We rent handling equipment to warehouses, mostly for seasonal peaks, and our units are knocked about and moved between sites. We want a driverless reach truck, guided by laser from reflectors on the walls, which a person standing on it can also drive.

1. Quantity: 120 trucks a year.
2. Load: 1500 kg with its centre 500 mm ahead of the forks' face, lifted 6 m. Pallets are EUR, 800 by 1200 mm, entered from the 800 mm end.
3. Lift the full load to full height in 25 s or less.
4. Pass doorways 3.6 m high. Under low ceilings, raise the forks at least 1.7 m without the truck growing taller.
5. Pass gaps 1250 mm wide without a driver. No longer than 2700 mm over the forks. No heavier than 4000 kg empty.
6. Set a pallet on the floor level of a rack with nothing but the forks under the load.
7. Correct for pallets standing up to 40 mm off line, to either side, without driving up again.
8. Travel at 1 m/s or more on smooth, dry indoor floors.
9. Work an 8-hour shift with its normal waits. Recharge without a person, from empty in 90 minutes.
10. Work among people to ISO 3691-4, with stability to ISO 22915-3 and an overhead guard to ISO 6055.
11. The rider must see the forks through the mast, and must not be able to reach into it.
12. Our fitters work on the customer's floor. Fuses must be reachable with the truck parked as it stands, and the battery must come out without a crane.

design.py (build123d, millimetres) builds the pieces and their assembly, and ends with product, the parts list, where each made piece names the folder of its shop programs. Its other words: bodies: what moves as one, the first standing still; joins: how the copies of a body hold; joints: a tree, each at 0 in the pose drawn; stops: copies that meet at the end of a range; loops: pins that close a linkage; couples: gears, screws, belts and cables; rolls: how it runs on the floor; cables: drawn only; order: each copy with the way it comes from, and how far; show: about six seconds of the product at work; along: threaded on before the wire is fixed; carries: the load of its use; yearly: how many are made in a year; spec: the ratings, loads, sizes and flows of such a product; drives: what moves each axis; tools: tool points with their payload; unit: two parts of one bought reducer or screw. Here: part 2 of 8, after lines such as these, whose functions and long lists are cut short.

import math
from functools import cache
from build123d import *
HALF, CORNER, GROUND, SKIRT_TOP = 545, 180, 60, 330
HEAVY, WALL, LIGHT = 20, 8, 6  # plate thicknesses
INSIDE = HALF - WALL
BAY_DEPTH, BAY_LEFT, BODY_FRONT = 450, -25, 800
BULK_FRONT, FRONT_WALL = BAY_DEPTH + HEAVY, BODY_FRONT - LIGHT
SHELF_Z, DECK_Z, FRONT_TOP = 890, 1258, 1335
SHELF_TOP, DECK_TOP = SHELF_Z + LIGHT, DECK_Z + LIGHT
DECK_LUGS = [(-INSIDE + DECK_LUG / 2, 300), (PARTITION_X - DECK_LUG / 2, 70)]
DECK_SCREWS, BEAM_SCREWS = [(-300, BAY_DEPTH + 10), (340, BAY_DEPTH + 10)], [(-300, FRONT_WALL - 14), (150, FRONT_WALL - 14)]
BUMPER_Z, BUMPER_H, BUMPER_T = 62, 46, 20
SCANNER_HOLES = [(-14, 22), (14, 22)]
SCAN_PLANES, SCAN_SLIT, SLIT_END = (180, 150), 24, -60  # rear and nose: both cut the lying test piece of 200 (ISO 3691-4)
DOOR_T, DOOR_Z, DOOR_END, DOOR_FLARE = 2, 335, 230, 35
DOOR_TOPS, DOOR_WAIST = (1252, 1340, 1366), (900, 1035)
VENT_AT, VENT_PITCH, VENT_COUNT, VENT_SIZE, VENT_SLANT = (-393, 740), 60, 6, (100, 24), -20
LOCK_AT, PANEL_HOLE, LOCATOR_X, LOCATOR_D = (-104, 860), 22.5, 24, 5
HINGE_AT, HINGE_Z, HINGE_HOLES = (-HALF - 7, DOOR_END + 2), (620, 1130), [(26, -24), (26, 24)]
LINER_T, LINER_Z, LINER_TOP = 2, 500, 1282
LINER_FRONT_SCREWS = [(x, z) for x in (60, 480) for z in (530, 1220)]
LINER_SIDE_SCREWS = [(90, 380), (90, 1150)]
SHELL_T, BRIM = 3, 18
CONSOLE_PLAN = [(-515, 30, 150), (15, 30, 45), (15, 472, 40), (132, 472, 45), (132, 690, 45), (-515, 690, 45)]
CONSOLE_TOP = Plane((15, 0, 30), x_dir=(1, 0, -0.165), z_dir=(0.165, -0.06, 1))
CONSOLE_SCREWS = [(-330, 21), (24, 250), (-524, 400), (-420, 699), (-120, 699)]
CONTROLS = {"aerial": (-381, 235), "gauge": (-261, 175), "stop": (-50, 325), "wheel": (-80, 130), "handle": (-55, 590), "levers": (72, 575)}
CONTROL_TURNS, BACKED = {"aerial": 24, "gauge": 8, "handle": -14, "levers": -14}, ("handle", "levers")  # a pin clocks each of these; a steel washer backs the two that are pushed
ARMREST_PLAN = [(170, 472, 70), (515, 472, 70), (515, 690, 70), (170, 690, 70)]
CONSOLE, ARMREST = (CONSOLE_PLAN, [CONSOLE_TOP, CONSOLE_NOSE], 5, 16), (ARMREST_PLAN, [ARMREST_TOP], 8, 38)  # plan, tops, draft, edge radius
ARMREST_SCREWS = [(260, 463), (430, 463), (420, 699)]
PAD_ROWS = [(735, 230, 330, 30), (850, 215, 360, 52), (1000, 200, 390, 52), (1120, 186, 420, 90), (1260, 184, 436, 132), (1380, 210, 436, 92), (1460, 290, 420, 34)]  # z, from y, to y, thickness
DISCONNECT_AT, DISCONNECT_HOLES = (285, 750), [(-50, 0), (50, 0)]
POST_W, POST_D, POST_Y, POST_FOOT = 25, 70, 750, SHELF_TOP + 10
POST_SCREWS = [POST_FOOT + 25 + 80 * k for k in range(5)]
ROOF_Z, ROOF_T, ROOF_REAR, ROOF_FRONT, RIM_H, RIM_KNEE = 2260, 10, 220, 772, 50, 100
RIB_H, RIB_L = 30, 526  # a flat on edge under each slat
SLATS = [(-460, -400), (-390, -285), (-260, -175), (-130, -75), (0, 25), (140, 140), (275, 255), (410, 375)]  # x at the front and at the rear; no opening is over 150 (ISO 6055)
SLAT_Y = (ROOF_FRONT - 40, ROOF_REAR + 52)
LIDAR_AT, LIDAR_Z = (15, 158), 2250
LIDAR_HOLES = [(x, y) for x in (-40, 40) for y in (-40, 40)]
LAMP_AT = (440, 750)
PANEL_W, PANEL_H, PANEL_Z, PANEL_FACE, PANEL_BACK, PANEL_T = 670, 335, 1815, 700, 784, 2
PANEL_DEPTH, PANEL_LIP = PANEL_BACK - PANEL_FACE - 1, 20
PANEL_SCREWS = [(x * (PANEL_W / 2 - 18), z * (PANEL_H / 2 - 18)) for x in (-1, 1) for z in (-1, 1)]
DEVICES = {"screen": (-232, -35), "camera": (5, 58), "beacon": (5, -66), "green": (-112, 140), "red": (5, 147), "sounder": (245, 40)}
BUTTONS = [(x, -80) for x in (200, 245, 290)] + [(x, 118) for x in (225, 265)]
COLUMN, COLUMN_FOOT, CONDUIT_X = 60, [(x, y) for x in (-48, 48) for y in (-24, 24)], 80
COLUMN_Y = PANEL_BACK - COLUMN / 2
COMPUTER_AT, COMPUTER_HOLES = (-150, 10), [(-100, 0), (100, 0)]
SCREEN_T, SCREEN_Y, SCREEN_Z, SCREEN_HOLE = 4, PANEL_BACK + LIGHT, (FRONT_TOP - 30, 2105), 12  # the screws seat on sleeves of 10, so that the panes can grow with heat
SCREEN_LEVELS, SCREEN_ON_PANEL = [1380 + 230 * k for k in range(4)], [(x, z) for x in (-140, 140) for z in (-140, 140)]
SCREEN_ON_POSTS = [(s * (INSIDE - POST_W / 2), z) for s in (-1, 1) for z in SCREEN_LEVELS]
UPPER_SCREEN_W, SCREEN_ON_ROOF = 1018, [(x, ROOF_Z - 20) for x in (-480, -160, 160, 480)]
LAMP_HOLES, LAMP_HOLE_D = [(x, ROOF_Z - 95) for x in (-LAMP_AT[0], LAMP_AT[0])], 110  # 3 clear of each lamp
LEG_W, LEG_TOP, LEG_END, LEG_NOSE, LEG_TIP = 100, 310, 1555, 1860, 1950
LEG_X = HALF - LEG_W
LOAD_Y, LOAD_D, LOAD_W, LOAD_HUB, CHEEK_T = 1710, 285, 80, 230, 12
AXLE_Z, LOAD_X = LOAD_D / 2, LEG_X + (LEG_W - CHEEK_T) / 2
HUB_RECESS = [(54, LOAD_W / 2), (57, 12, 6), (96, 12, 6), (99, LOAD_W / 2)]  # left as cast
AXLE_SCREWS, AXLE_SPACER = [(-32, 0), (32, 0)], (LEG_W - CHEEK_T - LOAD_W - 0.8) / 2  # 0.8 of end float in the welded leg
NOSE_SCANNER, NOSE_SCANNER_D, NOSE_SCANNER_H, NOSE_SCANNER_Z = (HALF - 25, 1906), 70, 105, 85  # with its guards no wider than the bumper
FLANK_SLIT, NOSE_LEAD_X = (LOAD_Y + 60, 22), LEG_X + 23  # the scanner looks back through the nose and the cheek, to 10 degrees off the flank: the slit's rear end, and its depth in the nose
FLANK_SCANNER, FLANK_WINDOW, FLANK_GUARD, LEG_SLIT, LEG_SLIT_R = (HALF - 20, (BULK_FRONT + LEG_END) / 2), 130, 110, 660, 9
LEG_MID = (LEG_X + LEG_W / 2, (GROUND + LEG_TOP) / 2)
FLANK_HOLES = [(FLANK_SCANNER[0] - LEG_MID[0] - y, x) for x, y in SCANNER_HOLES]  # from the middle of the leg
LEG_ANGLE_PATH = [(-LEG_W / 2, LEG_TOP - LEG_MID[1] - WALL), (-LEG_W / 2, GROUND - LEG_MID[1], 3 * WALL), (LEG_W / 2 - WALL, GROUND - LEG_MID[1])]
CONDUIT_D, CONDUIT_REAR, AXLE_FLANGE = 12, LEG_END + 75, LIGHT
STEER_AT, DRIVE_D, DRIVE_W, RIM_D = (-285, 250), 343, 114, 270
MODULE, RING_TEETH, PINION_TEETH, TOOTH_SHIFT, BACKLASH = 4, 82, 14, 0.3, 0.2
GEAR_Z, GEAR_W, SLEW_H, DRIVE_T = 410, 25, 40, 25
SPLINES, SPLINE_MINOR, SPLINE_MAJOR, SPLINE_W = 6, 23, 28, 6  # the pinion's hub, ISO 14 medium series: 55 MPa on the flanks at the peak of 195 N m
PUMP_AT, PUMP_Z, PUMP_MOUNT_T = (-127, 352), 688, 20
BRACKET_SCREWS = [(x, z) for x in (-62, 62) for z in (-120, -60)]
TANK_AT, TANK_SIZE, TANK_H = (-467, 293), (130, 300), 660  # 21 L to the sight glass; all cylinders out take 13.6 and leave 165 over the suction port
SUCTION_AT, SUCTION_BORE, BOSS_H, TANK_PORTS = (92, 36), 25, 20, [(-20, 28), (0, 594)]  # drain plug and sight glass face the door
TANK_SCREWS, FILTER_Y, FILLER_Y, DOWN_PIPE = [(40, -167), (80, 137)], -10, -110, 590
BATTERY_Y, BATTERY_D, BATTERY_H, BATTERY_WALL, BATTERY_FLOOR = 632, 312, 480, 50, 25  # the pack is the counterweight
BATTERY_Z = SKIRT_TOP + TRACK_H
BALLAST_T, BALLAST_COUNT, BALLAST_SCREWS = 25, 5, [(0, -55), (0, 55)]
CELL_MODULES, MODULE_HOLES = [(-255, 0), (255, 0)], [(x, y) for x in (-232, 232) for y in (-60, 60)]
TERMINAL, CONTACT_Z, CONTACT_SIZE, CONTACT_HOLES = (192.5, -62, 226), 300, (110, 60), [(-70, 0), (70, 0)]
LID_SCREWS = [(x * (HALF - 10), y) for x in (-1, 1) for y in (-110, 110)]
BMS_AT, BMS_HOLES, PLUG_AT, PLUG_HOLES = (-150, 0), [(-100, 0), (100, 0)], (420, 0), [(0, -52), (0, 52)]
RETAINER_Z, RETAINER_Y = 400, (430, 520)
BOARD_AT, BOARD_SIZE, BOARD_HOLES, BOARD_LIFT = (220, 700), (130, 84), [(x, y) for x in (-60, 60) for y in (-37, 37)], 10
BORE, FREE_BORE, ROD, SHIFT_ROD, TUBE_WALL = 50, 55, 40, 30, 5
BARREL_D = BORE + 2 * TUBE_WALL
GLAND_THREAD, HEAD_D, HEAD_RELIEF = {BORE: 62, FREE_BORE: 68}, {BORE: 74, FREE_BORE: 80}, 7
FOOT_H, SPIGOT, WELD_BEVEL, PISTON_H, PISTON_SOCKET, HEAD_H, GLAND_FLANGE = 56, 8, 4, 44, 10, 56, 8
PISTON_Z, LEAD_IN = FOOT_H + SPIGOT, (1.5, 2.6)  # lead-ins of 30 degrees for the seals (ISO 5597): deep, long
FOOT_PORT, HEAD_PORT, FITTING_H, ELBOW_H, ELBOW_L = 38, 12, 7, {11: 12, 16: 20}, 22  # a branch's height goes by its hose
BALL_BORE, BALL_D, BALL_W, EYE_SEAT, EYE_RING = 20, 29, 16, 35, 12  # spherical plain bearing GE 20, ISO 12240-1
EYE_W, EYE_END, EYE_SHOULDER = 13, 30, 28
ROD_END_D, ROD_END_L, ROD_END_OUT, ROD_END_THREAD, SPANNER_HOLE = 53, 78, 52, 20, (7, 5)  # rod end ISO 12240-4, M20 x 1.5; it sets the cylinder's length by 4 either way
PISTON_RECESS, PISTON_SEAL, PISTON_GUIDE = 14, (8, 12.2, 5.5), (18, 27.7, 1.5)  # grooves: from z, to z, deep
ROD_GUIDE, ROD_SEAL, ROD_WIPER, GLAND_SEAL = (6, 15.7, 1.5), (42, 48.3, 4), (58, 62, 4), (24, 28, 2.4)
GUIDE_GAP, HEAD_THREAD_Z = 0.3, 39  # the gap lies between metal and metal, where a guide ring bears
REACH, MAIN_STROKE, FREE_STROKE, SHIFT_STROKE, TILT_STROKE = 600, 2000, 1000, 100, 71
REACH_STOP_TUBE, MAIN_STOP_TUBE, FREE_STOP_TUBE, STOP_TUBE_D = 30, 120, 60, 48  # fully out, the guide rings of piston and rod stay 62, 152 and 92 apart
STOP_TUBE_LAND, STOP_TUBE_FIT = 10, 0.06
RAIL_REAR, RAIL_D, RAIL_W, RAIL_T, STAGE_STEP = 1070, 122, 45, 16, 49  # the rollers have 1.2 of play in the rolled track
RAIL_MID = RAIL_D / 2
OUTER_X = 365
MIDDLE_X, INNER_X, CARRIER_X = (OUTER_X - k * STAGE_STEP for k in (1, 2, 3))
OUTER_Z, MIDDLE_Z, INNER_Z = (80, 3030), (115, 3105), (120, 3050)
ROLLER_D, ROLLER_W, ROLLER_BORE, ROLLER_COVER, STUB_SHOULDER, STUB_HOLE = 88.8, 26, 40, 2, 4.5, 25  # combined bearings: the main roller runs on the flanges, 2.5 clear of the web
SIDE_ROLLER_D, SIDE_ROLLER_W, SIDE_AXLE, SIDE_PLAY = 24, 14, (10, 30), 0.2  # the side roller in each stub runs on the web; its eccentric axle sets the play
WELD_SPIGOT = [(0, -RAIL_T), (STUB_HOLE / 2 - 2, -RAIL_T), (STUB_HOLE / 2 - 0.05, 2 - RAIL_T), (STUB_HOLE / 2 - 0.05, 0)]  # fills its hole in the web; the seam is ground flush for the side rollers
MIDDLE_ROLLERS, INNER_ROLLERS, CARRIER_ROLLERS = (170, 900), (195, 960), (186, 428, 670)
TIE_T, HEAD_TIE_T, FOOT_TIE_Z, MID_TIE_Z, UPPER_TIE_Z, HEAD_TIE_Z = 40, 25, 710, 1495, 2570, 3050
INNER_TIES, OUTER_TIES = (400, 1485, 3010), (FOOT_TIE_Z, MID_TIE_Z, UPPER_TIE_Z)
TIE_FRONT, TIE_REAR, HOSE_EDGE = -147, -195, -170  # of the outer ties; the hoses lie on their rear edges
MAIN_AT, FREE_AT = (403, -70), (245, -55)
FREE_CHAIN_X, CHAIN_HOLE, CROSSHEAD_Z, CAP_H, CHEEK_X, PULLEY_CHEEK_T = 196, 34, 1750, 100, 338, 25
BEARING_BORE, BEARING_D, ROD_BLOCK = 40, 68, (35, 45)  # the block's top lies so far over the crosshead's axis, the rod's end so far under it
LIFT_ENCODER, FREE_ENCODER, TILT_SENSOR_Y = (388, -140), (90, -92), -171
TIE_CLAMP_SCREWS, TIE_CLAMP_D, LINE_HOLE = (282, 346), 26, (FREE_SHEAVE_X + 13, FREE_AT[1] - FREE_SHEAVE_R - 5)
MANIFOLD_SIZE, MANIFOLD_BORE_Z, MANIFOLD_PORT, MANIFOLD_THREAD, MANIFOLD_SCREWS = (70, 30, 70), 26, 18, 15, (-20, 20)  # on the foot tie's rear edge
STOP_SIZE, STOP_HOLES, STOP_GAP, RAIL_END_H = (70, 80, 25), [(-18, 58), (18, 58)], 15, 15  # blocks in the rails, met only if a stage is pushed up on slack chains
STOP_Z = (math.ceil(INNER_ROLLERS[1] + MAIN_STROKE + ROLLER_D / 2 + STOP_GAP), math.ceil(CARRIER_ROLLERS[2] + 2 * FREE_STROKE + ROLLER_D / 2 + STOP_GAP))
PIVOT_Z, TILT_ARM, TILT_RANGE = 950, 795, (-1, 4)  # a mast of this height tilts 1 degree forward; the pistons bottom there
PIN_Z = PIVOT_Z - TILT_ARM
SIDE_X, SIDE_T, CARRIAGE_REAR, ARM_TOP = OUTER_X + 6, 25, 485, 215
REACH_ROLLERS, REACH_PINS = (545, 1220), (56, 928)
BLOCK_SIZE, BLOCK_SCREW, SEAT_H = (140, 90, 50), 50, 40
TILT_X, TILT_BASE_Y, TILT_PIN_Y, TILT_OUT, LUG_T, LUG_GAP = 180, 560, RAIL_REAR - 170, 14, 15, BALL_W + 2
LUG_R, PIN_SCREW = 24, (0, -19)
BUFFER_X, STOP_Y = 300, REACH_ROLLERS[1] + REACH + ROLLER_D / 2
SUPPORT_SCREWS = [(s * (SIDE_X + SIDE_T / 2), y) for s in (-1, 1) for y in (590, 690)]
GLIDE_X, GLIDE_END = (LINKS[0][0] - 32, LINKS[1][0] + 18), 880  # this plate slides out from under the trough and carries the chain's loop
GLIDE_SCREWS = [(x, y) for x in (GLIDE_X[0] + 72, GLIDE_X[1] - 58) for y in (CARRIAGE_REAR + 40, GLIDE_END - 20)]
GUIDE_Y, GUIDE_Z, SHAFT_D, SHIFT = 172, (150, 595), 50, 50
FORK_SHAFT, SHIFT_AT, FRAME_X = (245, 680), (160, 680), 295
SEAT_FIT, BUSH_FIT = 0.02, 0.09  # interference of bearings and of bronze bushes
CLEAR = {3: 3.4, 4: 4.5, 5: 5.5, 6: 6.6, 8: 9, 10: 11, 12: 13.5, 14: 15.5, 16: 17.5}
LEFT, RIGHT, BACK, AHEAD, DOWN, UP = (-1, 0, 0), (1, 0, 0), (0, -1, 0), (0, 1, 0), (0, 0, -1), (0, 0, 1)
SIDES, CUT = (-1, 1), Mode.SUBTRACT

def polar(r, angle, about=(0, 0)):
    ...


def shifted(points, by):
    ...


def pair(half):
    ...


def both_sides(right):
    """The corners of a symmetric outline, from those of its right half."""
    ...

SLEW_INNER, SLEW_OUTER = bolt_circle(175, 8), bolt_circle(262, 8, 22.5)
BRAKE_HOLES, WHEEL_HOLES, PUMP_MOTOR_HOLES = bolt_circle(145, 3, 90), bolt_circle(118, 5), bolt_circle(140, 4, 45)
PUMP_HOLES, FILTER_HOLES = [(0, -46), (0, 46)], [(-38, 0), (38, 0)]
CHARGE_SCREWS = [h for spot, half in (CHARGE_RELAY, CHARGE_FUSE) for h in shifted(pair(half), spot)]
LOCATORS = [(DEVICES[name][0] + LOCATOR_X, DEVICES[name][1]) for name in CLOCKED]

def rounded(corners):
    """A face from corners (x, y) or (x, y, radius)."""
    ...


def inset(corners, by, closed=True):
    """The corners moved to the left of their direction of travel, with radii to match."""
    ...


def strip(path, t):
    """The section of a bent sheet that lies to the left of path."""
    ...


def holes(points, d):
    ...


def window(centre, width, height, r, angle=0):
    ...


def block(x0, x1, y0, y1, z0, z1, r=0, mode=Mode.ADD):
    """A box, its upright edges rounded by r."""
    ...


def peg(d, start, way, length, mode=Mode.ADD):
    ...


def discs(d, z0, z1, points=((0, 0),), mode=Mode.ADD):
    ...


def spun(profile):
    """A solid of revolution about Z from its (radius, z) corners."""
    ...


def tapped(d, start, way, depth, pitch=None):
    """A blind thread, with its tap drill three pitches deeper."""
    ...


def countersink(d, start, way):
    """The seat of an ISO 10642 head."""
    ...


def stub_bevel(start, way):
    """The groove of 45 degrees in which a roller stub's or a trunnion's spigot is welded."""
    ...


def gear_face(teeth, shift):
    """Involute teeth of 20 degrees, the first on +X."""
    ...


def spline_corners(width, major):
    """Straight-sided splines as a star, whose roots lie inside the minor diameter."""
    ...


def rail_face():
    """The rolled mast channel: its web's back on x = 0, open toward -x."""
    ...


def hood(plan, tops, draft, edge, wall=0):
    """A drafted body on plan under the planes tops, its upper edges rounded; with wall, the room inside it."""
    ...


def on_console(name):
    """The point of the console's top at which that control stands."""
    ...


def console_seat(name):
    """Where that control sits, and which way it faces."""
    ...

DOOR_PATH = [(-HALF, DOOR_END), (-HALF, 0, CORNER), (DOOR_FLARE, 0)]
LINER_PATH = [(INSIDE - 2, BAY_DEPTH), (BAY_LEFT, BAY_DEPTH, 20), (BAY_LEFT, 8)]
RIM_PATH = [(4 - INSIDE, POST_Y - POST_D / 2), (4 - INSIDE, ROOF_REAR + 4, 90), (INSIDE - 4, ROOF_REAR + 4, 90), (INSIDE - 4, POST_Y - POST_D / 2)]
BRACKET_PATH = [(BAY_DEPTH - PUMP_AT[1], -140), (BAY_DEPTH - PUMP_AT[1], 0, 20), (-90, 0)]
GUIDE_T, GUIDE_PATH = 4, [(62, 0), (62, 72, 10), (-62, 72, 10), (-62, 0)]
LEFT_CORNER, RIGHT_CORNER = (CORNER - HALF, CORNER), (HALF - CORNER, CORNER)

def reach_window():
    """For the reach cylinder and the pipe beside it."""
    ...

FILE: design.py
@cache
def make_leg_angle():
    """The leg's inner wall and bottom; two seams close the box."""
    with BuildPart() as p:
        extrude(strip(LEG_ANGLE_PATH, WALL), (LEG_END - BULK_FRONT) / 2, both=True)
        for x, z in FLANK_HOLES:  # lets the scanner's screws and their key in
            peg(15, (x, GROUND - LEG_MID[1], z), AHEAD, WALL, CUT)
    return p.part


@cache
def make_flank_guard():
    """One under and one over each flank scanner; they stand 5 proud of it. Drawn from the middle of the leg."""
    flank = LEG_W / 2
    half = [(-5, FLANK_GUARD / 2, 5), (flank, FLANK_GUARD / 2), (flank + BUMPER_T, 28, 20)]
    with BuildPart() as p:
        with BuildSketch():
            add(rounded([(x, -y, *r) for x, y, *r in half] + half[::-1]))
            holes(FLANK_HOLES, CLEAR[6])
        extrude(amount=WALL)
    return p.part


@cache
def make_leg_channel():
    with BuildPart() as p:
        extrude(rail_face(), STOP_Y + 40 - BULK_FRONT, dir=UP)
        peg(STUB_HOLE, (0, 0, LOAD_Y - BULK_FRONT), LEFT, RAIL_T, CUT)
        peg(CLEAR[12], (-RAIL_W + 14, -RAIL_MID, STOP_Y + 20 - BULK_FRONT), AHEAD, RAIL_D, CUT)
    return p.part


@cache
def make_wheel_cheek():
    with BuildPart() as p:
        with BuildSketch():
            add(rounded([(LEG_END, GROUND), (LEG_NOSE, GROUND), (LEG_NOSE, LEG_TOP - WALL), (LEG_END, LEG_TOP - WALL)]))
            holes([(LOAD_Y, AXLE_Z)], 40)
            holes(shifted(AXLE_SCREWS, (LOAD_Y, AXLE_Z)), 8)
            window((LEG_NOSE, SCAN_PLANES[1]), 2 * (LEG_NOSE - FLANK_SLIT[0]), SCAN_SLIT, 6)
        extrude(amount=CHEEK_T)
    return p.part


@cache
def make_wheel_arch():
    with BuildPart() as p:
        with BuildSketch():
            add(rounded([(LEG_END - 100, AXLE_Z + RAIL_MID), (LEG_NOSE + WALL, AXLE_Z + RAIL_MID), (LEG_NOSE + WALL, LEG_TOP - WALL), (LEG_END, LEG_TOP - WALL)]))
        extrude(amount=CHEEK_T)
    return p.part


@cache
def make_leg_nose():
    """Drawn for the right leg; turned over, it fits the left."""
    with BuildPart() as p:
        with BuildSketch():
            Rectangle(LEG_W, LEG_TOP - WALL - GROUND, align=(Align.CENTER, Align.MIN))
            window((0, LEG_TOP - WALL - GROUND), 80, 28, 6)  # for the scanner's cable
            window((LEG_W / 2, SCAN_PLANES[1] - GROUND), 2 * FLANK_SLIT[1], SCAN_SLIT, 3)
        extrude(amount=WALL)
    return p.part


@cache
def make_leg_hood():
    """Drawn for the right leg; turned over, it fits the left."""
    with BuildPart() as p:
        with BuildSketch():
            add(rounded([(LEG_X - CHEEK_T, LEG_END), (HALF, LEG_END), (HALF, LEG_TIP, 20), (LEG_X - CHEEK_T, LEG_TIP, 20)]))
        extrude(amount=WALL)
    return p.part


@cache
def make_scanner_guard():
    """One under and one over each nose scanner; they stand 6 proud of it. Drawn for the right leg."""
    rear, side = LEG_NOSE + WALL, NOSE_SCANNER[0] + NOSE_SCANNER_D / 2 + 6
    with BuildPart() as p:
        with BuildSketch():
            add(rounded([(LEG_X, rear), (HALF, rear), (side, rear + side - HALF, 10), (side, LEG_TIP, 40), (LEG_X, LEG_TIP, 30)]))
            holes(shifted(SCANNER_HOLES, NOSE_SCANNER), CLEAR[6])
            holes([(NOSE_LEAD_X, NOSE_SCANNER[1])], 20)
        extrude(amount=WALL)
    return p.part


@cache
def make_leg_conduit():
    """Keeps the scanner's lead off the load wheel."""
    return make_ring(CONDUIT_D - 3, CONDUIT_D, 0, LEG_NOSE + WALL - CONDUIT_REAR)


@cache
def make_reach_stop():
    with BuildPart() as p:
        with BuildSketch():
            Rectangle(25, 40)
            holes([(0, 0)], 12)
        extrude(amount=60)
    return p.part


# Covers
def make_door():
    """Flat across the motor bay and rolled round the left corner."""
    low, mid, high = DOOR_TOPS
    with BuildPart() as p:
        extrude(Pos(0, 0, DOOR_Z) * strip(DOOR_PATH, DOOR_T), high - DOOR_Z, dir=UP)
        with BuildSketch(Plane.XZ):
            add(rounded([(BAY_LEFT - 30, DOOR_Z - 5), (BAY_LEFT - 30, DOOR_Z), (BAY_LEFT, DOOR_Z, 25), (BAY_LEFT, DOOR_WAIST[0], 120), (DOOR_FLARE - 1, DOOR_WAIST[1], 120), (DOOR_FLARE - 1, low, 25),
                         (LEFT_CORNER[0], mid), (LEFT_CORNER[0], high + 5), (DOOR_FLARE + 5, high + 5), (DOOR_FLARE + 5, DOOR_Z - 5)]))
        extrude(amount=10, both=True, mode=CUT)
        chord = CORNER / math.sqrt(2)
        with BuildSketch(Plane((*LEFT_CORNER, 0), x_dir=(1, -1, 0), z_dir=(-1, -1, 0))):
            add(rounded([(chord + 2, mid), (chord + 2, high + 5), (-chord, high + 5), (-chord, high)]))
        extrude(amount=2 * CORNER, mode=CUT)
        bearing = 180 + math.degrees(math.acos((LEFT_CORNER[0] - VENT_AT[0]) / CORNER))
        for k in range(VENT_COUNT):  # cut square to the rolled face
            fan = []
            for r in (CORNER - 30, CORNER + 15):
                way = Vector(polar(1, bearing))
                plane = Plane((*polar(r, bearing, LEFT_CORNER), VENT_AT[1] + k * VENT_PITCH), x_dir=(-way.Y, way.X, 0), z_dir=way)
                drop = VENT_SIZE[0] / 2 * math.tan(math.radians(VENT_SLANT))
                w, h = VENT_SIZE[0] / 2 * r / CORNER, VENT_SIZE[1] / 2
                fan.append(plane * rounded([(-w, -drop - h, 6), (w, drop - h / 2, 4), (w, drop + h / 2, 4), (-w, -drop + h, 6)]))
            loft(fan, ruled=True, mode=CUT)
        peg(PANEL_HOLE, (LOCK_AT[0], 0, LOCK_AT[1]), AHEAD, DOOR_T, CUT)
        for z in HINGE_Z:
            for y, dz in HINGE_HOLES:
                peg(CLEAR[6], (-HALF, HINGE_AT[1] - y, z + dz), RIGHT, DOOR_T, CUT)
    return p.part


def make_bay_liner():
    with BuildPart() as p:
        extrude(Pos(0, 0, DOOR_Z) * strip(LINER_PATH, LINER_T), LINER_TOP - DOOR_Z, dir=UP)
        block(BAY_LEFT - 1, HALF, BAY_DEPTH - 30, BAY_DEPTH + 1, DOOR_Z, LINER_Z, mode=CUT)  # the bulkhead shows as a kick plate
        block(BAY_LEFT - 1, DOOR_FLARE + 25, 0, BAY_DEPTH + 1, DECK_Z - 2, LINER_TOP, mode=CUT)
        for x, z in LINER_FRONT_SCREWS:
            peg(CLEAR[6], (x, BAY_DEPTH, z), BACK, LINER_T, CUT)
        for y, z in LINER_SIDE_SCREWS:
            peg(CLEAR[6], (BAY_LEFT, y, z), RIGHT, LINER_T, CUT)
    return p.part


def make_deck():
    edge, notch = INSIDE - 2, INSIDE - POST_W - 14
    with BuildPart() as p:
        with BuildSketch():
            add(rounded([(-edge, 10, CORNER - 10), (DOOR_FLARE, 10, 30), (DOOR_FLARE, BAY_DEPTH + 1, 3), (edge, BAY_DEPTH + 1), (edge, POST_Y - 38), (notch, POST_Y - 38, 3), (notch, FRONT_WALL - 2),
                         (-notch, FRONT_WALL - 2), (-notch, POST_Y - 38, 3), (-edge, POST_Y - 38)]))
            window((-275, 255), 460, 310, 40)  # the controls' leads pass here, and the oil filter lifts out
            window((0, 580), 200, 140, 30)
            holes([DISCONNECT_AT], 48)
            holes([(0, COLUMN_Y)], 30)
            holes(shifted(pair(CONDUIT_X), (0, COLUMN_Y)), 25)
            holes(DECK_LUGS + DECK_SCREWS + BEAM_SCREWS + shifted(COLUMN_FOOT, (0, COLUMN_Y)), CLEAR[8])
            holes(CONSOLE_SCREWS + ARMREST_SCREWS, 6)
            holes(shifted(DISCONNECT_HOLES, DISCONNECT_AT), CLEAR[6])
        extrude(amount=LIGHT)
        for spot in DECK_LUGS + DECK_SCREWS + BEAM_SCREWS:
            countersink(8, (*spot, LIGHT), DOWN)
    return p.part


def make_console():
    with BuildPart() as p:
        extrude(rounded(inset(CONSOLE_PLAN, -BRIM)), SHELL_T, dir=UP)
        add(hood(*CONSOLE))
        add(hood(*CONSOLE, SHELL_T), mode=CUT)
        discs(CLEAR[6], 0, SHELL_T, CONSOLE_SCREWS, CUT)
        for name in CONTROLS:
            peg(PANEL_HOLE, on_console(name) + CONSOLE_TOP.z_dir, -CONSOLE_TOP.z_dir, SHELL_T + 2, CUT)
        for name in CONTROL_TURNS:
            peg(LOCATOR_D + 0.2, (console_seat(name) * Pos(LOCATOR_X, 0, 1)).position, -CONSOLE_TOP.z_dir, SHELL_T + 2, CUT)
    return p.part


def make_armrest():
    with BuildPart() as p:
        extrude(rounded(inset(ARMREST_PLAN, -BRIM)), SHELL_T, dir=UP)
        add(hood(*ARMREST))
        add(hood(*ARMREST, SHELL_T), mode=CUT)
        discs(CLEAR[6], 0, SHELL_T, ARMREST_SCREWS, CUT)
    return p.part


def make_back_pad():
    """Integral-skin foam; x runs up the wall, the flat back lies on z = 0."""
    with BuildPart() as p:
        sections = []
        for x, y0, y1, t in PAD_ROWS:
            w = y1 - y0
            crown = Edge.make_bezier((x, y0, 0), (x, y0 + 0.04 * w, 1.33 * t), (x, y1 - 0.04 * w, 1.33 * t), (x, y1, 0))
            lean = (PAD_ROWS[0][0] == x) - (PAD_ROWS[-1][0] == x)
            sections.append(Face(Wire([crown, Edge.make_line((x, y1, 0), (x, y0, 0))])).rotate(Axis((x, 0, 0), AHEAD), 20 * lean))
        loft(sections)
    return p.part


# Overhead guard and equipment panel
@cache
def make_guard_post():
    with BuildPart() as p:
        Box(POST_W, POST_D, ROOF_Z - POST_FOOT, align=(Align.CENTER, Align.CENTER, Align.MIN))
        for z in POST_SCREWS:
            peg(10, (-POST_W / 2, 0, z - POST_FOOT), RIGHT, POST_W, CUT)
        for z in SCREEN_LEVELS:
            tapped(6, (0, POST_D / 2, z - POST_FOOT), BACK, 12)
    return p.part


def make_roof_grid():
    (front, rear), side, slat, post = SLAT_Y, INSIDE - 45, ROOF_T, POST_Y + POST_D / 2 + 5
    bars = [(-side - slat / 2,) * 2, *SLATS, (side + slat / 2,) * 2]
    with BuildPart() as p:
        with BuildSketch():
            add(rounded(both_sides([(INSIDE, ROOF_REAR, 94), (INSIDE, post, 5), (side, post, 5), (side - 20, ROOF_FRONT, 5)])))  # set back for the mast's hoses
            for (f0, r0), (f1, r1) in zip(bars, bars[1:]):
                add(rounded([(r0 + slat / 2, rear, 12), (r1 - slat / 2, rear, 12), (f1 - slat / 2, front, 12), (f0 + slat / 2, front, 12)]), mode=CUT)
            holes(shifted(pair(LAMP_AT[0]), (0, LAMP_AT[1])), CLEAR[8])
        extrude(amount=ROOF_T)
    return p.part


def make_roof_rim():
    """It deepens toward the posts, which it hangs on."""
    knee = RIM_PATH[0][1]
    with BuildPart() as p:
        extrude(Pos(0, 0, RIM_H - RIM_KNEE) * strip(RIM_PATH, WALL), RIM_KNEE, dir=UP)
        with BuildSketch(Plane.YZ):
            add(rounded([(0, 0), (0, RIM_H - RIM_KNEE), (knee, RIM_H - RIM_KNEE), (knee - 300, 0)]))
        extrude(amount=HALF, both=True, mode=CUT)
        peg(CLEAR[10], (LIDAR_AT[0], RIM_PATH[1][1], 14), AHEAD, WALL, CUT)  # for the lidar's cable
    return p.part


@cache
def make_roof_rib():
    with BuildPart() as p:
        Box(ROOF_T, RIB_L, RIB_H, align=(Align.CENTER, Align.CENTER, Align.MAX))
    return p.part


def make_roof_bar():
    with BuildPart() as p:
        Box(2 * (INSIDE - POST_W), WALL, RIM_H - 15, align=(Align.CENTER, Align.MAX, Align.MAX))
        for x, z in SCREEN_ON_ROOF:
            peg(6, (x, 0, z - ROOF_Z), BACK, WALL, CUT)
    return p.part


def make_mast_screen():
    """Screwed to both posts and to the panel's back; its lower edge bears on the front wall."""
    low, high = SCREEN_Z
    with BuildPart() as p:
        with BuildSketch():
            add(rounded(both_sides([(INSIDE - 10, low, 10), (INSIDE - 10, FRONT_TOP + 5, 6), (HALF, FRONT_TOP + 5, 6), (HALF, high, 15)])))
            holes(SCREEN_ON_POSTS + shifted(SCREEN_ON_PANEL, (0, PANEL_Z)), SCREEN_HOLE)
            window((0, PANEL_Z), PANEL_W - 110, PANEL_H - 115, 20)  # leaves the panel's back bare, which sheds the computer's heat
        extrude(amount=SCREEN_T)
    return p.part


def make_upper_screen():
    with BuildPart() as p:
        with BuildSketch():
            add(rounded(both_sides([(UPPER_SCREEN_W / 2, SCREEN_Z[1] - 20, 10), (UPPER_SCREEN_W / 2, ROOF_Z - 1, 10)])))
            holes(LAMP_HOLES, LAMP_HOLE_D)
            holes(SCREEN_ON_ROOF, SCREEN_HOLE)
        extrude(amount=SCREEN_T)
    return p.part


def make_lidar_bracket():
    with BuildPart() as p:
        with BuildSketch():
            add(rounded(both_sides([(62, -62, 15), (62, ROOF_REAR + 4 - LIDAR_AT[1])])))
            holes(LIDAR_HOLES, CLEAR[6])
            holes([(0, 0)], 20)
        extrude(amount=WALL)
    return p.part


def make_column_foot():
    with BuildPart() as p:
        with BuildSketch():
            RectangleRounded(124, 74, 8)
            holes(COLUMN_FOOT, CLEAR[8])
            holes([(0, 0)], 30)
        extrude(amount=WALL)
    return p.part


def make_panel_column():
    with BuildPart() as p:
        with BuildSketch():
            RectangleRounded(COLUMN, COLUMN, 6)
            RectangleRounded(COLUMN - 6, COLUMN - 6, 3, mode=CUT)
        extrude(amount=PANEL_Z - 80 - DECK_TOP - WALL)
    return p.part


def make_panel_back():
    with BuildPart() as p:
        with BuildSketch():
            RectangleRounded(PANEL_W, PANEL_H, 5)
            holes(PANEL_SCREWS + SCREEN_ON_PANEL + shifted(COMPUTER_HOLES, COMPUTER_AT), 6)
        extrude(amount=LIGHT)
    return p.part


def make_panel_case():
    """A folded tray: its face on z = 0, its four flanges toward -z."""
    depth, r = PANEL_DEPTH, 2 * PANEL_T
    with BuildPart() as p:
        for plane, width, length in ((Plane.XZ, PANEL_W, PANEL_H), (Plane.YZ, PANEL_H, PANEL_W)):
            path = [(width / 2, -depth), (width / 2, 0, r), (-width / 2, 0, r), (-width / 2, -depth)]
            extrude(plane * strip(path, PANEL_T), length / 2 - r - 1, both=True)
        block(-CONDUIT_X - 14, CONDUIT_X + 14, -PANEL_H, -PANEL_H / 2 + r, -depth, -PANEL_LIP, mode=CUT)  # for the column and conduits
        discs(PANEL_HOLE, -PANEL_T, 0, [*DEVICES.values(), *BUTTONS], CUT)
        discs(CLEAR[6], -PANEL_T, 0, PANEL_SCREWS, CUT)
        discs(LOCATOR_D + 0.2, -PANEL_T, 0, LOCATORS, CUT)
    return p.part


# Wheels and steering
@cache
def make_load_hub():
    r, w, seat = LOAD_HUB / 2, LOAD_W / 2, (80 - SEAT_FIT) / 2
    half = [(35, w - 18), (seat, w - 18), (seat, w - 1), (seat + 1, w), *HUB_RECESS, (r - 1, w), (r, w - 1)]
    with BuildPart() as p:
        add(spun(half + [(c[0], -c[1], *c[2:]) for c in reversed(half)]))
    return p.part


@cache
def make_load_axle():
    """Its flange lies on the cheek at z = 0; its end sits in the channel's web, flush with the side rollers' track."""
    end = SIDE_PLAY - LEG_W - RAIL_T
    with BuildPart() as p:
        add(spun([(0, AXLE_FLANGE), (43, AXLE_FLANGE), (44, AXLE_FLANGE - 1), (44, 0), (19.99, 0), (19.99, 1 - LEG_W), (19, -LEG_W), (12.47, -LEG_W), (12.47, end + 1), (11.5, end), (0, end)]))
        discs(CLEAR[8], 0, AXLE_FLANGE, AXLE_SCREWS, CUT)
        for spot in AXLE_SCREWS:  # flush, out of the nose scanner's view
            countersink(8, (*spot, AXLE_FLANGE), DOWN)
    return p.part


@cache
def make_sleeve(outside, inside, length, edge=0.5):
    """edge: the chamfer of its bore."""
    a, b = inside / 2, outside / 2
    with BuildPart() as p:
        add(spun([(a + edge, 0), (b - 0.5, 0), (b, 0.5), (b, length - 0.5), (b - 0.5, length), (a + edge, length), (a, length - edge), (a, edge)]))
    return p.part


@cache
def make_axle_spacer():
    return make_sleeve(50, 40.2, AXLE_SPACER)


@cache
def make_axle_sleeve():
    return make_sleeve(50, 40.2, LOAD_W - 36)


def make_drive_rim():
    r, w = RIM_D / 2, DRIVE_W / 2
    half = [(40, 9), (41, 10), (r - 24, 10), (r - 18, w), (r - 1, w), (r, w - 1)]
    with BuildPart() as p:
        add(spun(half + [(a, -b) for a, b in reversed(half)]))
        discs(CLEAR[14], -10, 10, WHEEL_HOLES, CUT)
    return p.part


def make_ring_gear():
    with BuildPart() as p:
        with BuildSketch():
            add(gear_face(RING_TEETH, -TOOTH_SHIFT))
            holes([(0, 0)], 142)
            holes(SLEW_INNER, CLEAR[10])
        extrude(amount=GEAR_W)
    return p.part


def make_steering_pinion():
    with BuildPart() as p:
        with BuildSketch():
            add(gear_face(PINION_TEETH, TOOTH_SHIFT))
            holes([(0, 0)], SPLINE_MINOR)
            add(rounded(spline_corners(SPLINE_W, SPLINE_MAJOR)), mode=CUT)
        extrude(amount=GEAR_W + 4)
    return p.part


@cache
def make_end_washer():
    with BuildPart() as p:
        add(make_ring(CLEAR[8], 48, 0, 6))
        countersink(8, (0, 0, 6), DOWN)
    return p.part


# Pump unit and tank
def make_pump_bracket():
    """Its shelf's top is z = 0, the pump's axis the origin."""
    wall = BAY_DEPTH - PUMP_AT[1]
    with BuildPart() as p:
        extrude(Plane.YZ * strip(BRACKET_PATH, WALL), 84, both=True)
        with BuildSketch(Plane.XY.offset(-WALL)):
            add(rounded([(-85, 0), (-85, -95), (85, -95), (85, 0)]))
            Circle(84, mode=CUT)
            Circle(58)
        extrude(amount=WALL, mode=CUT)
        discs(CLEAR[8], -WALL, 0, PUMP_MOTOR_HOLES, CUT)
        for x, z in BRACKET_SCREWS:
            peg(CLEAR[8], (x, wall, z), BACK, WALL, CUT)
    return p.part


def make_tank_base():
    w, d = TANK_SIZE[0] / 2 + 3, TANK_SIZE[1] / 2 + 4
    with BuildPart() as p:
        with BuildSketch():
            add(rounded([(-w, -d, 10), (15, -d, 5), (15, -d - 26, 10), (w, -d - 26, 10), (w, 122, 5), (w + 24, 122, 10), (w + 24, d, 10), (-w, d, 5)]))
            holes(TANK_SCREWS, CLEAR[8])
        extrude(amount=LIGHT)
    return p.part


def make_tank_shell():
    with BuildPart() as p:
        with BuildSketch():
            RectangleRounded(*TANK_SIZE, 8)
            RectangleRounded(TANK_SIZE[0] - 8, TANK_SIZE[1] - 8, 4, mode=CUT)
        extrude(amount=TANK_H)
        peg(SUCTION_BORE, (TANK_SIZE[0] / 2, *SUCTION_AT), LEFT, 4, CUT)
        for x, z in TANK_PORTS:
            peg(22, (x, -TANK_SIZE[1] / 2, z), AHEAD, 4, CUT)
    return p.part


@cache
def make_tank_boss():
    """For the drain plug and the sight glass, M24 x 1.5."""
    return make_ring(24, 36, 0, BOSS_H)


def make_suction_boss():
    """M36 x 2."""
    return make_ring(36, 48, 0, BOSS_H)


def make_tank_lid():
    with BuildPart() as p:
        with BuildSketch():
            RectangleRounded(TANK_SIZE[0] + 4, TANK_SIZE[1] + 4, 10)
            holes([(0, FILTER_Y)], 56)
            holes(shifted(FILTER_HOLES, (0, FILTER_Y)), 6)
            holes([(0, FILLER_Y)], 24)
        extrude(amount=WALL)
    return p.part


# Battery case
def make_battery_end(contacts=False):
    with BuildPart() as p:
        with BuildSketch():
            Rectangle(BATTERY_D, BATTERY_H, align=(Align.CENTER, Align.MIN))
            holes([(RETAINER_Y[1] - BATTERY_Y, RETAINER_Z - BATTERY_Z)], 8)
            if contacts:
                window((0, CONTACT_Z), CONTACT_SIZE[0] + 1, CONTACT_SIZE[1] + 1, 8)
                holes(shifted(CONTACT_HOLES, (0, CONTACT_Z)), 6)
            holes([(0, BATTERY_H - 60)], 16)  # for a lifting eye
        extrude(amount=HEAVY)
        for _, y in LID_SCREWS[:2]:
            tapped(8, (y, BATTERY_H, HEAVY / 2), BACK, 18)
    return p.part


def make_battery_contact_end():
    return make_battery_end(contacts=True)


@cache
def make_battery_side():
    with BuildPart() as p:
        with BuildSketch():
            Rectangle(2 * (HALF - HEAVY), BATTERY_H, align=(Align.CENTER, Align.MIN))
        extrude(amount=BATTERY_WALL)
    return p.part


def make_battery_floor():
    with BuildPart() as p:
        with BuildSketch():
            Rectangle(2 * (HALF - HEAVY), BATTERY_D - 2 * BATTERY_WALL)
            holes(BALLAST_SCREWS, 12)
        extrude(amount=BATTERY_FLOOR)
    return p.part


@cache
def make_ballast_plate():
    with BuildPart() as p:
        with BuildSketch():
            RectangleRounded(2 * (HALF - HEAVY - 10), BATTERY_D - 2 * BATTERY_WALL - 10, 15)
            holes(BALLAST_SCREWS, CLEAR[12])
            holes([h for spot in CELL_MODULES for h in shifted(MODULE_HOLES, spot)], 8)
        extrude(amount=BALLAST_T)
    return p.part


def make_battery_lid():
    with BuildPart() as p:
        with BuildSketch():
            RectangleRounded(2 * HALF, BATTERY_D, 5)
            holes(LID_SCREWS, CLEAR[8])
            holes(shifted(BMS_HOLES, BMS_AT) + shifted(PLUG_HOLES, PLUG_AT) + CHARGE_SCREWS, 6)
            window(PLUG_AT, 50, 70, 10)
        extrude(amount=LIGHT)
    return p.part


@cache
def make_battery_retainer():
    with BuildPart() as p:
        with BuildSketch():
            RectangleRounded(RETAINER_Y[1] - RETAINER_Y[0] + 44, 50, 10)
            holes(pair((RETAINER_Y[1] - RETAINER_Y[0]) / 2), CLEAR[8])
        extrude(amount=WALL)
    return p.part


def make_valve_driver_board():
    with BuildPart() as p:
        with BuildSketch():
            Rectangle(*BOARD_SIZE)
            holes(BOARD_HOLES, 3.2)
        extrude(amount=1.6)
    return p.part


# Cylinders: z runs from the foot toward the rod
def cylinder_end(bore, profile):
    """Foot and eye share their spigot, oil way and port M12 x 1.5, and the bevel in which the barrel is welded through and dressed flush."""
    outside, r = bore / 2 + TUBE_WALL, bore / 2 - 0.1
    bevel = [(outside, FOOT_H - WELD_BEVEL - 1), (outside - WELD_BEVEL, FOOT_H)]
    add(spun(profile + bevel + [(r, FOOT_H), (r, PISTON_Z - 1), (r - 1, PISTON_Z), (6.5, PISTON_Z), (6.5, FOOT_PORT - 5.5), (0, FOOT_PORT - 9.4)]))
    peg(12, (outside, 0, FOOT_PORT), LEFT, 14, CUT)
    peg(10.5, (outside, 0, FOOT_PORT), LEFT, outside - 2, CUT)


@cache
def make_cylinder_foot(bore=BORE):
    with BuildPart() as p:
        cylinder_end(bore, [(0, 0), (bore / 2 + TUBE_WALL - 1, 0), (bore / 2 + TUBE_WALL, 1)])
        tapped(12, (0, 0, 0), UP, 18)
    return p.part


def make_free_cylinder_foot():
    return make_cylinder_foot(FREE_BORE)


def turned_eye():
    r = BARREL_D / 2
    with BuildPart() as p:
        cylinder_end(BORE, [(0, -EYE_END), (r - 10, -EYE_END), (r, 10 - EYE_END)])
    return p.part


@cache
def make_cylinder_eye():
    """Milled to a tongue, into which a spherical plain bearing is pressed."""
    r = BARREL_D / 2
    with BuildPart() as p:
        add(turned_eye())
        for y in (-r - EYE_W / 2, EYE_W / 2):
            block(-r, r, y, y + r, -EYE_END, EYE_SHOULDER, mode=CUT)
        peg(EYE_SEAT - SEAT_FIT, (0, -r, 0), AHEAD, BARREL_D, CUT)
    return p.part


def make_barrel(stroke, stop_tube=0, bore=BORE):
    r, length = bore / 2, SPIGOT + PISTON_H + stop_tube + stroke
    with BuildPart() as p:
        add(spun([(r, 0), (r + TUBE_WALL, 0), (r + TUBE_WALL, length), (r + LEAD_IN[0], length), (r, length - LEAD_IN[1])]))
    return p.part


def make_reach_barrel():
    return make_barrel(REACH, REACH_STOP_TUBE)


@cache
def make_main_barrel():
    return make_barrel(MAIN_STROKE, MAIN_STOP_TUBE)


@cache
def make_free_barrel():
    return make_barrel(FREE_STROKE, FREE_STOP_TUBE, FREE_BORE)


def make_short_barrel():
    return make_barrel(SHIFT_STROKE)


@cache
def make_tilt_barrel():
    return make_barrel(TILT_STROKE)


@cache
def make_cylinder_head(bore=BORE):
    """Welded over the barrel's end at z = 0. Its bore is wider than the piston's seal, which so passes the port untouched; the gland screws into its thread."""
    r, socket, c, t, z = HEAD_D[bore] / 2, bore / 2 + TUBE_WALL + 0.1, (bore + HEAD_RELIEF) / 2, GLAND_THREAD[bore] / 2, HEAD_THREAD_Z
    with BuildPart() as p:
        add(spun([(socket, -10), (r - 1, -10), (r, -9), (r, HEAD_H - 1), (r - 1, HEAD_H), (t, HEAD_H), (t, z), (t + 0.5, z), (t + 0.5, z - 4), (t - 1.08, z - 4), (c, z - 8), (c, 0), (socket, 0)]))
        peg(12, (r, 0, HEAD_PORT), LEFT, r - c + 2, CUT)
    return p.part


def make_free_cylinder_head():
    return make_cylinder_head(FREE_BORE)


def groove(r, root, sizes):
    """The corners of a groove in a face of radius r, upward."""
    return [(r, sizes[0]), (root, sizes[0]), (root, sizes[1]), (r, sizes[1])]

@cache
def make_gland(bore=BORE, rod=ROD):
    """Grooves for the rod's guide ring, lip seal and wiper (ISO 5597, ISO 6195), and outside for the O-ring. Its nose stops the piston."""
    r, b, c, t, z = rod / 2 + GUIDE_GAP, bore / 2, (bore + HEAD_RELIEF) / 2, GLAND_THREAD[bore] / 2, HEAD_THREAD_Z + 1
    flange, top, lip = HEAD_D[bore] / 2, HEAD_H + GLAND_FLANGE, rod / 2 + ROD_WIPER[2]
    outside = [(b - 1, 0), (b + 1, 4), (b + 1, 20), (c - 0.53, 20), (c - 0.03, 21), *groove(c - 0.03, c - GLAND_SEAL[2], GLAND_SEAL), (c - 0.03, z), (t - 1, z), (t, z + 1),
               (t, HEAD_H - 4), (t - 1.5, HEAD_H - 4), (t - 1.5, HEAD_H), (flange, HEAD_H), (flange, top - 1), (flange - 1, top)]
    inside = [(r + 0.5, 0), (r, 0.5), *groove(r, rod / 2 + ROD_GUIDE[2], ROD_GUIDE), *groove(r, rod / 2 + ROD_SEAL[2], ROD_SEAL),
              *groove(r, lip, ROD_WIPER)[:3], (lip - 2, ROD_WIPER[1]), (lip - 2, top)]
    with BuildPart() as p:
        add(spun(outside + inside[::-1]))
        for x, _ in pair(flange - 6):  # for a pin spanner
            add(Pos(x, 0, top) * spun([(0, 0), (2.5, 0), (2.5, -4), (0, -5.5)]), mode=CUT)
    return p.part


def make_free_gland():
    return make_gland(FREE_BORE)


def make_shift_gland():
    return make_gland(BORE, SHIFT_ROD)


@cache
def make_piston(bore=BORE, rod=ROD):
    """Grooves for the seal (ISO 7425-1) and the guide ring; the tube's bore is used as sold."""
    r, socket, floor = bore / 2 - GUIDE_GAP, rod / 2 + 0.05, PISTON_H - PISTON_SOCKET
    with BuildPart() as p:
        add(spun([(10, 0), (r - 1, 0), (r, 1), *groove(r, bore / 2 - PISTON_SEAL[2], PISTON_SEAL), *groove(r, bore / 2 - PISTON_GUIDE[2], PISTON_GUIDE), (r, PISTON_H - 1), (r - 1, PISTON_H),
                  (socket + 0.75, PISTON_H), (socket, PISTON_H - 1), (socket, floor), (6.5, floor), (6.5, PISTON_RECESS), (10, PISTON_RECESS)]))
    return p.part


def make_free_piston():
    return make_piston(FREE_BORE)


def make_shift_piston():
    return make_piston(BORE, SHIFT_ROD)


def make_stop_tube(length):
    """It keeps the piston this far from the gland. The land at its lower end is pressed onto the rod."""
    land, free, r = (ROD - STOP_TUBE_FIT) / 2, ROD / 2 + 0.5, STOP_TUBE_D / 2
    with BuildPart() as p:
        add(spun([(land + 0.5, 0), (r - 0.5, 0), (r, 0.5), (r, length - 0.5), (r - 0.5, length), (free + 0.5, length), (free, length - 0.5),
                  (free, STOP_TUBE_LAND + 2), (land, STOP_TUBE_LAND), (land, 0.5)]))
    return p.part


def make_reach_stop_tube():
    return make_stop_tube(REACH_STOP_TUBE)


def make_main_stop_tube():
    return make_stop_tube(MAIN_STOP_TUBE)


def make_free_stop_tube():
    return make_stop_tube(FREE_STOP_TUBE)


def make_rod(closed, pinned=False, d=ROD):
    """Chromed bar with a lead-in at each end. closed: from the cylinder's foot to the rod's end, or from pin to pin, when it is drawn in. A pinned one takes a rod end, and has two holes for a pin spanner."""
    length = closed - ROD_END_OUT * pinned - (PISTON_Z + PISTON_H - PISTON_SOCKET)
    r, (less, long), (hole, deep) = d / 2, LEAD_IN, SPANNER_HOLE
    with BuildPart() as p:
        add(spun([(0, 0), (r - less, 0), (r, long), (r, length - long), (r - less, length), (0, length)]))
        tapped(12, (0, 0, 0), UP, 24)
        if pinned:
            tapped(ROD_END_THREAD, (0, 0, length), DOWN, 34, 1.5)
            for s in SIDES:
                add(Plane((s * r, 0, length - 9), z_dir=(-s, 0, 0)) * spun([(0, 0), (hole / 2, 0), (hole / 2, deep), (0, deep + 0.3 * hole)]), mode=CUT)
        else:
            tapped(12, (0, 0, length), DOWN, 24)
    return p.part


def make_reach_rod():
    return make_rod(REACH_PINS[1] - REACH_PINS[0], pinned=True)


@cache
def make_main_rod():
    return make_rod(HEAD_TIE_Z + HEAD_TIE_T + CAP_H - 30 - FOOT_TIE_Z - TIE_T)


@cache
def make_free_rod():
    return make_rod(CROSSHEAD_Z - ROD_BLOCK[1] - INNER_TIES[0] - TIE_T)


@cache
def make_tilt_rod():
    return make_rod(TILT_PIN_Y - TILT_BASE_Y - TILT_OUT, pinned=True)


def make_shift_rod():
    return make_rod(CARRIER_X - HEAVY + FRAME_X - SHIFT, d=SHIFT_ROD)


# Reach carriage
@cache
def make_carriage_side():
    top, low = PIVOT_Z - BLOCK_SIZE[1] / 2 - SEAT_H, GROUND + HEAVY
    with BuildPart() as p:
        with BuildSketch():
            add(rounded([(CARRIAGE_REAR, low), (1280, low, 20), (1280, ARM_TOP, 60), (RAIL_REAR + RAIL_D, top), (RAIL_REAR, top), (RAIL_REAR, 340, 80), (900, ARM_TOP, 200), (CARRIAGE_REAR, ARM_TOP)]))
            holes([(y, AXLE_Z) for y in REACH_ROLLERS], STUB_HOLE)
        extrude(amount=SIDE_T)
        for _, y in SUPPORT_SCREWS[:2]:
            tapped(8, (y, ARM_TOP, SIDE_T / 2), BACK, 18)
    return p.part


def make_carriage_floor():
    with BuildPart() as p:
        with BuildSketch():
            add(rounded(both_sides([(SIDE_X + SIDE_T, CARRIAGE_REAR), (SIDE_X + SIDE_T, 900), (SIDE_X - 4, 900), (SIDE_X - 70, 760, 40), (110, 760, 30), (55, REACH_PINS[1] + LUG_R + 8, 20)])))
        extrude(amount=HEAVY)
    return p.part


def make_carriage_wall():
    with BuildPart() as p:
        with BuildSketch():
            add(rounded(both_sides([(SIDE_X, GROUND + HEAVY), (SIDE_X, ARM_TOP)])))
            reach_window()
        extrude(amount=HEAVY)
    return p.part


def lug(corners):
    """One cheek of a clevis, about its pin."""
    with BuildPart() as p:
        with BuildSketch():
            add(rounded(corners))
            holes([(0, 0)], BALL_BORE)
            holes([PIN_SCREW], 6)
        extrude(amount=LUG_T)
    return p.part


@cache
def make_skirt_lug():
    """Takes the reach cylinder's eye."""
    skirt = HEAVY - REACH_PINS[0]
    return lug([(skirt, -60), (LUG_R, -32, 20), (LUG_R, LUG_R, 20), (skirt, 50)])


@cache
def make_rod_lug():
    """Takes the reach cylinder's rod end, and runs back under the cylinder as a rib of the carriage's floor."""
    floor, rib = GROUND + HEAVY - PIN_Z, -HEAD_D[BORE] / 2 - 6
    return lug([(LUG_R, floor), (LUG_R, LUG_R, 20), (-LUG_R, LUG_R, 20), (-LUG_R, -28, 10), (-65, rib, 20), (-220, rib, 20), (-250, floor + 10), (-250, floor)])


@cache
def make_clevis_lug():
    return lug(both_sides([(42, GROUND + HEAVY - PIN_Z), (LUG_R, -36, 20), (LUG_R, LUG_R, 20)]))


@cache
def make_clevis_pin():
    """A screw through its flange keeps it in and still."""
    length = LUG_GAP + 2 * LUG_T
    with BuildPart() as p:
        add(spun([(0, 6), (25, 6), (26, 5), (26, 0), (9.97, 0), (9.97, -length), (9, -length - 2), (0, -length - 2)]))
        discs(CLEAR[6], 0, 6, [PIN_SCREW], CUT)
    return p.part


@cache
def make_pivot_seat():
    with BuildPart() as p:
        Box(BLOCK_SIZE[0], BLOCK_SIZE[2], SEAT_H, align=(Align.CENTER, Align.CENTER, Align.MAX))
        with Locations(*pair(BLOCK_SCREW)):
            Hole(8)
    return p.part


@cache
def make_pivot_block():
    length, height, width = BLOCK_SIZE
    with BuildPart() as p:
        Box(length, height, width, align=(Align.CENTER, Align.CENTER, Align.MIN))
        Hole(29)
        for s in SIDES:
            peg(CLEAR[16], (s * BLOCK_SCREW, height / 2, width / 2), BACK, height, CUT)
        peg(6, (0, height / 2, width / 2), BACK, height / 2, CUT)  # for the grease nipple
    return p.part


@cache
def make_pivot_bush():
    with BuildPart() as p:
        add(make_sleeve(58 + BUSH_FIT, 50, BLOCK_SIZE[2]))
        peg(4, (0, 0, BLOCK_SIZE[2] / 2), AHEAD, 30, CUT)  # lets the grease in
    return p.part


def make_support_plate():
    """Its tongue carries the glide plate."""
    edge, front, (left, right) = SIDE_X + SIDE_T, 712, GLIDE_X
    with BuildPart() as p:
        with BuildSketch():
            add(rounded([(-edge, CARRIAGE_REAR, 10), (edge, CARRIAGE_REAR, 10), (edge, front, 10), (right + 20, front, 10), (right + 20, GLIDE_END, 10), (left, GLIDE_END, 10), (left, front, 10), (-edge, front, 10)]))
            window((25 - TILT_X, TILT_BASE_Y + PISTON_Z + PISTON_H + TILT_STROKE + HEAD_PORT), 100, 50, 10)  # room for the tilt cylinder's elbow to rise
            holes(SUPPORT_SCREWS, CLEAR[8])
            holes(GLIDE_SCREWS, 5)
        extrude(amount=LIGHT)
    return p.part


def make_glide_plate():
    left, right = GLIDE_X
    with BuildPart() as p:
        block(left, right, CARRIAGE_REAR, GLIDE_END, 0, LIGHT, 10)
        discs(CLEAR[5], 0, LIGHT, GLIDE_SCREWS, CUT)
        for spot in GLIDE_SCREWS:
            countersink(5, (*spot, LIGHT), DOWN)
    return p.part


def make_hose_guide():
    """A bridge that keeps the hoses on the support plate."""
    with BuildPart() as p:
        extrude(Plane.XZ * strip(GUIDE_PATH, GUIDE_T), 20, both=True)
    return p.part


# Mast
def make_rail(span, levels, stop=None):
    with BuildPart() as p:
        extrude(rail_face(), span[1] - span[0], dir=UP)
        for z in levels:
            peg(STUB_HOLE, (0, 0, z - span[0]), LEFT, RAIL_T, CUT)
            stub_bevel((-RAIL_T, 0, z - span[0]), RIGHT)
        for y, z in STOP_HOLES if stop else ():
            peg(12, (0, y, stop + z - span[0]), LEFT, RAIL_T, CUT)
    return p.part


@cache
def make_outer_rail():
    return make_rail(OUTER_Z, [PIVOT_Z])


@cache
def make_middle_rail():
    return make_rail(MIDDLE_Z, MIDDLE_ROLLERS, STOP_Z[0])


@cache
def make_inner_rail():
    return make_rail(INNER_Z, INNER_ROLLERS, STOP_Z[1])


@cache
def make_mast_stop():
    """Screwed into a rail's upper end once the stage is in; it lies on the web at z = 0."""
    width, height, t = STOP_SIZE
    with BuildPart() as p:
        with BuildSketch():
            Rectangle(width, height, align=(Align.CENTER, Align.MIN))
            holes(STOP_HOLES, CLEAR[12])
        extrude(amount=t)
        for spot in STOP_HOLES:
            countersink(12, (*spot, t), DOWN)
    return p.part


@cache
def make_rail_end():
    """Shuts a rail's lower end, so that a stage whose chains are off rests on it."""
    with BuildPart() as p:
        Box(STOP_SIZE[2], RAIL_D - 2 * RAIL_T - 2, RAIL_END_H, align=(Align.MAX, Align.CENTER, Align.MIN))
    return p.part


@cache
def make_trunnion():
    collar, end = SIDE_X - OUTER_X - 0.5, SIDE_X - OUTER_X + BLOCK_SIZE[2]
    with BuildPart() as p:
        add(spun([*WELD_SPIGOT, (38, 0), (38, collar), (24.85, collar), (24.85, end - 1), (24, end), (0, end)]))
    return p.part


def make_mast_foot():
    with BuildPart() as p:
        with BuildSketch():
            add(rounded(both_sides([(75, -85, 25), (122, -220, 15), (250, -220, 25), (OUTER_X, -40, 40), (OUTER_X, RAIL_D + 10, 5), (MIDDLE_X - 15, RAIL_D + 10, 10), (INNER_X, 40, 30)])))
        extrude(amount=HEAVY)
    return p.part


def outer_tie_sketch(wrap):
    """Bowed back round the inner stages, with a wing for each main cylinder. wrap: the corners from the rail's outer face to the wing."""
    inner = [(254, TIE_FRONT, 15), (273, -128, 15), (CHEEK_X, -128, 15), (CHEEK_X, 0), (OUTER_X, 0)]
    outer = [(447, -25, 25), (447, -135, 25), (420, HOSE_EDGE, 15), (271, HOSE_EDGE, 5), (255, TIE_REAR, 20)]
    add(rounded(both_sides(inner + wrap + outer)))


def clamp_threads():
    for s in SIDES:
        for x in TIE_CLAMP_SCREWS:
            tapped(6, (s * x, HOSE_EDGE, TIE_T / 2), AHEAD, 15)


def make_foot_tie():
    with BuildPart() as p:
        with BuildSketch():
            outer_tie_sketch([(OUTER_X, -25, 4)])
            holes(shifted(pair(MAIN_AT[0]), (0, MAIN_AT[1])), CLEAR[12])
        extrude(amount=TIE_T)
        clamp_threads()
        for x, _ in pair(32):
            tapped(6, (x, TILT_SENSOR_Y, TIE_T), DOWN, 15)
        for x in MANIFOLD_SCREWS:
            tapped(6, (x, TIE_REAR, TIE_T / 2), AHEAD, 15)
    return p.part
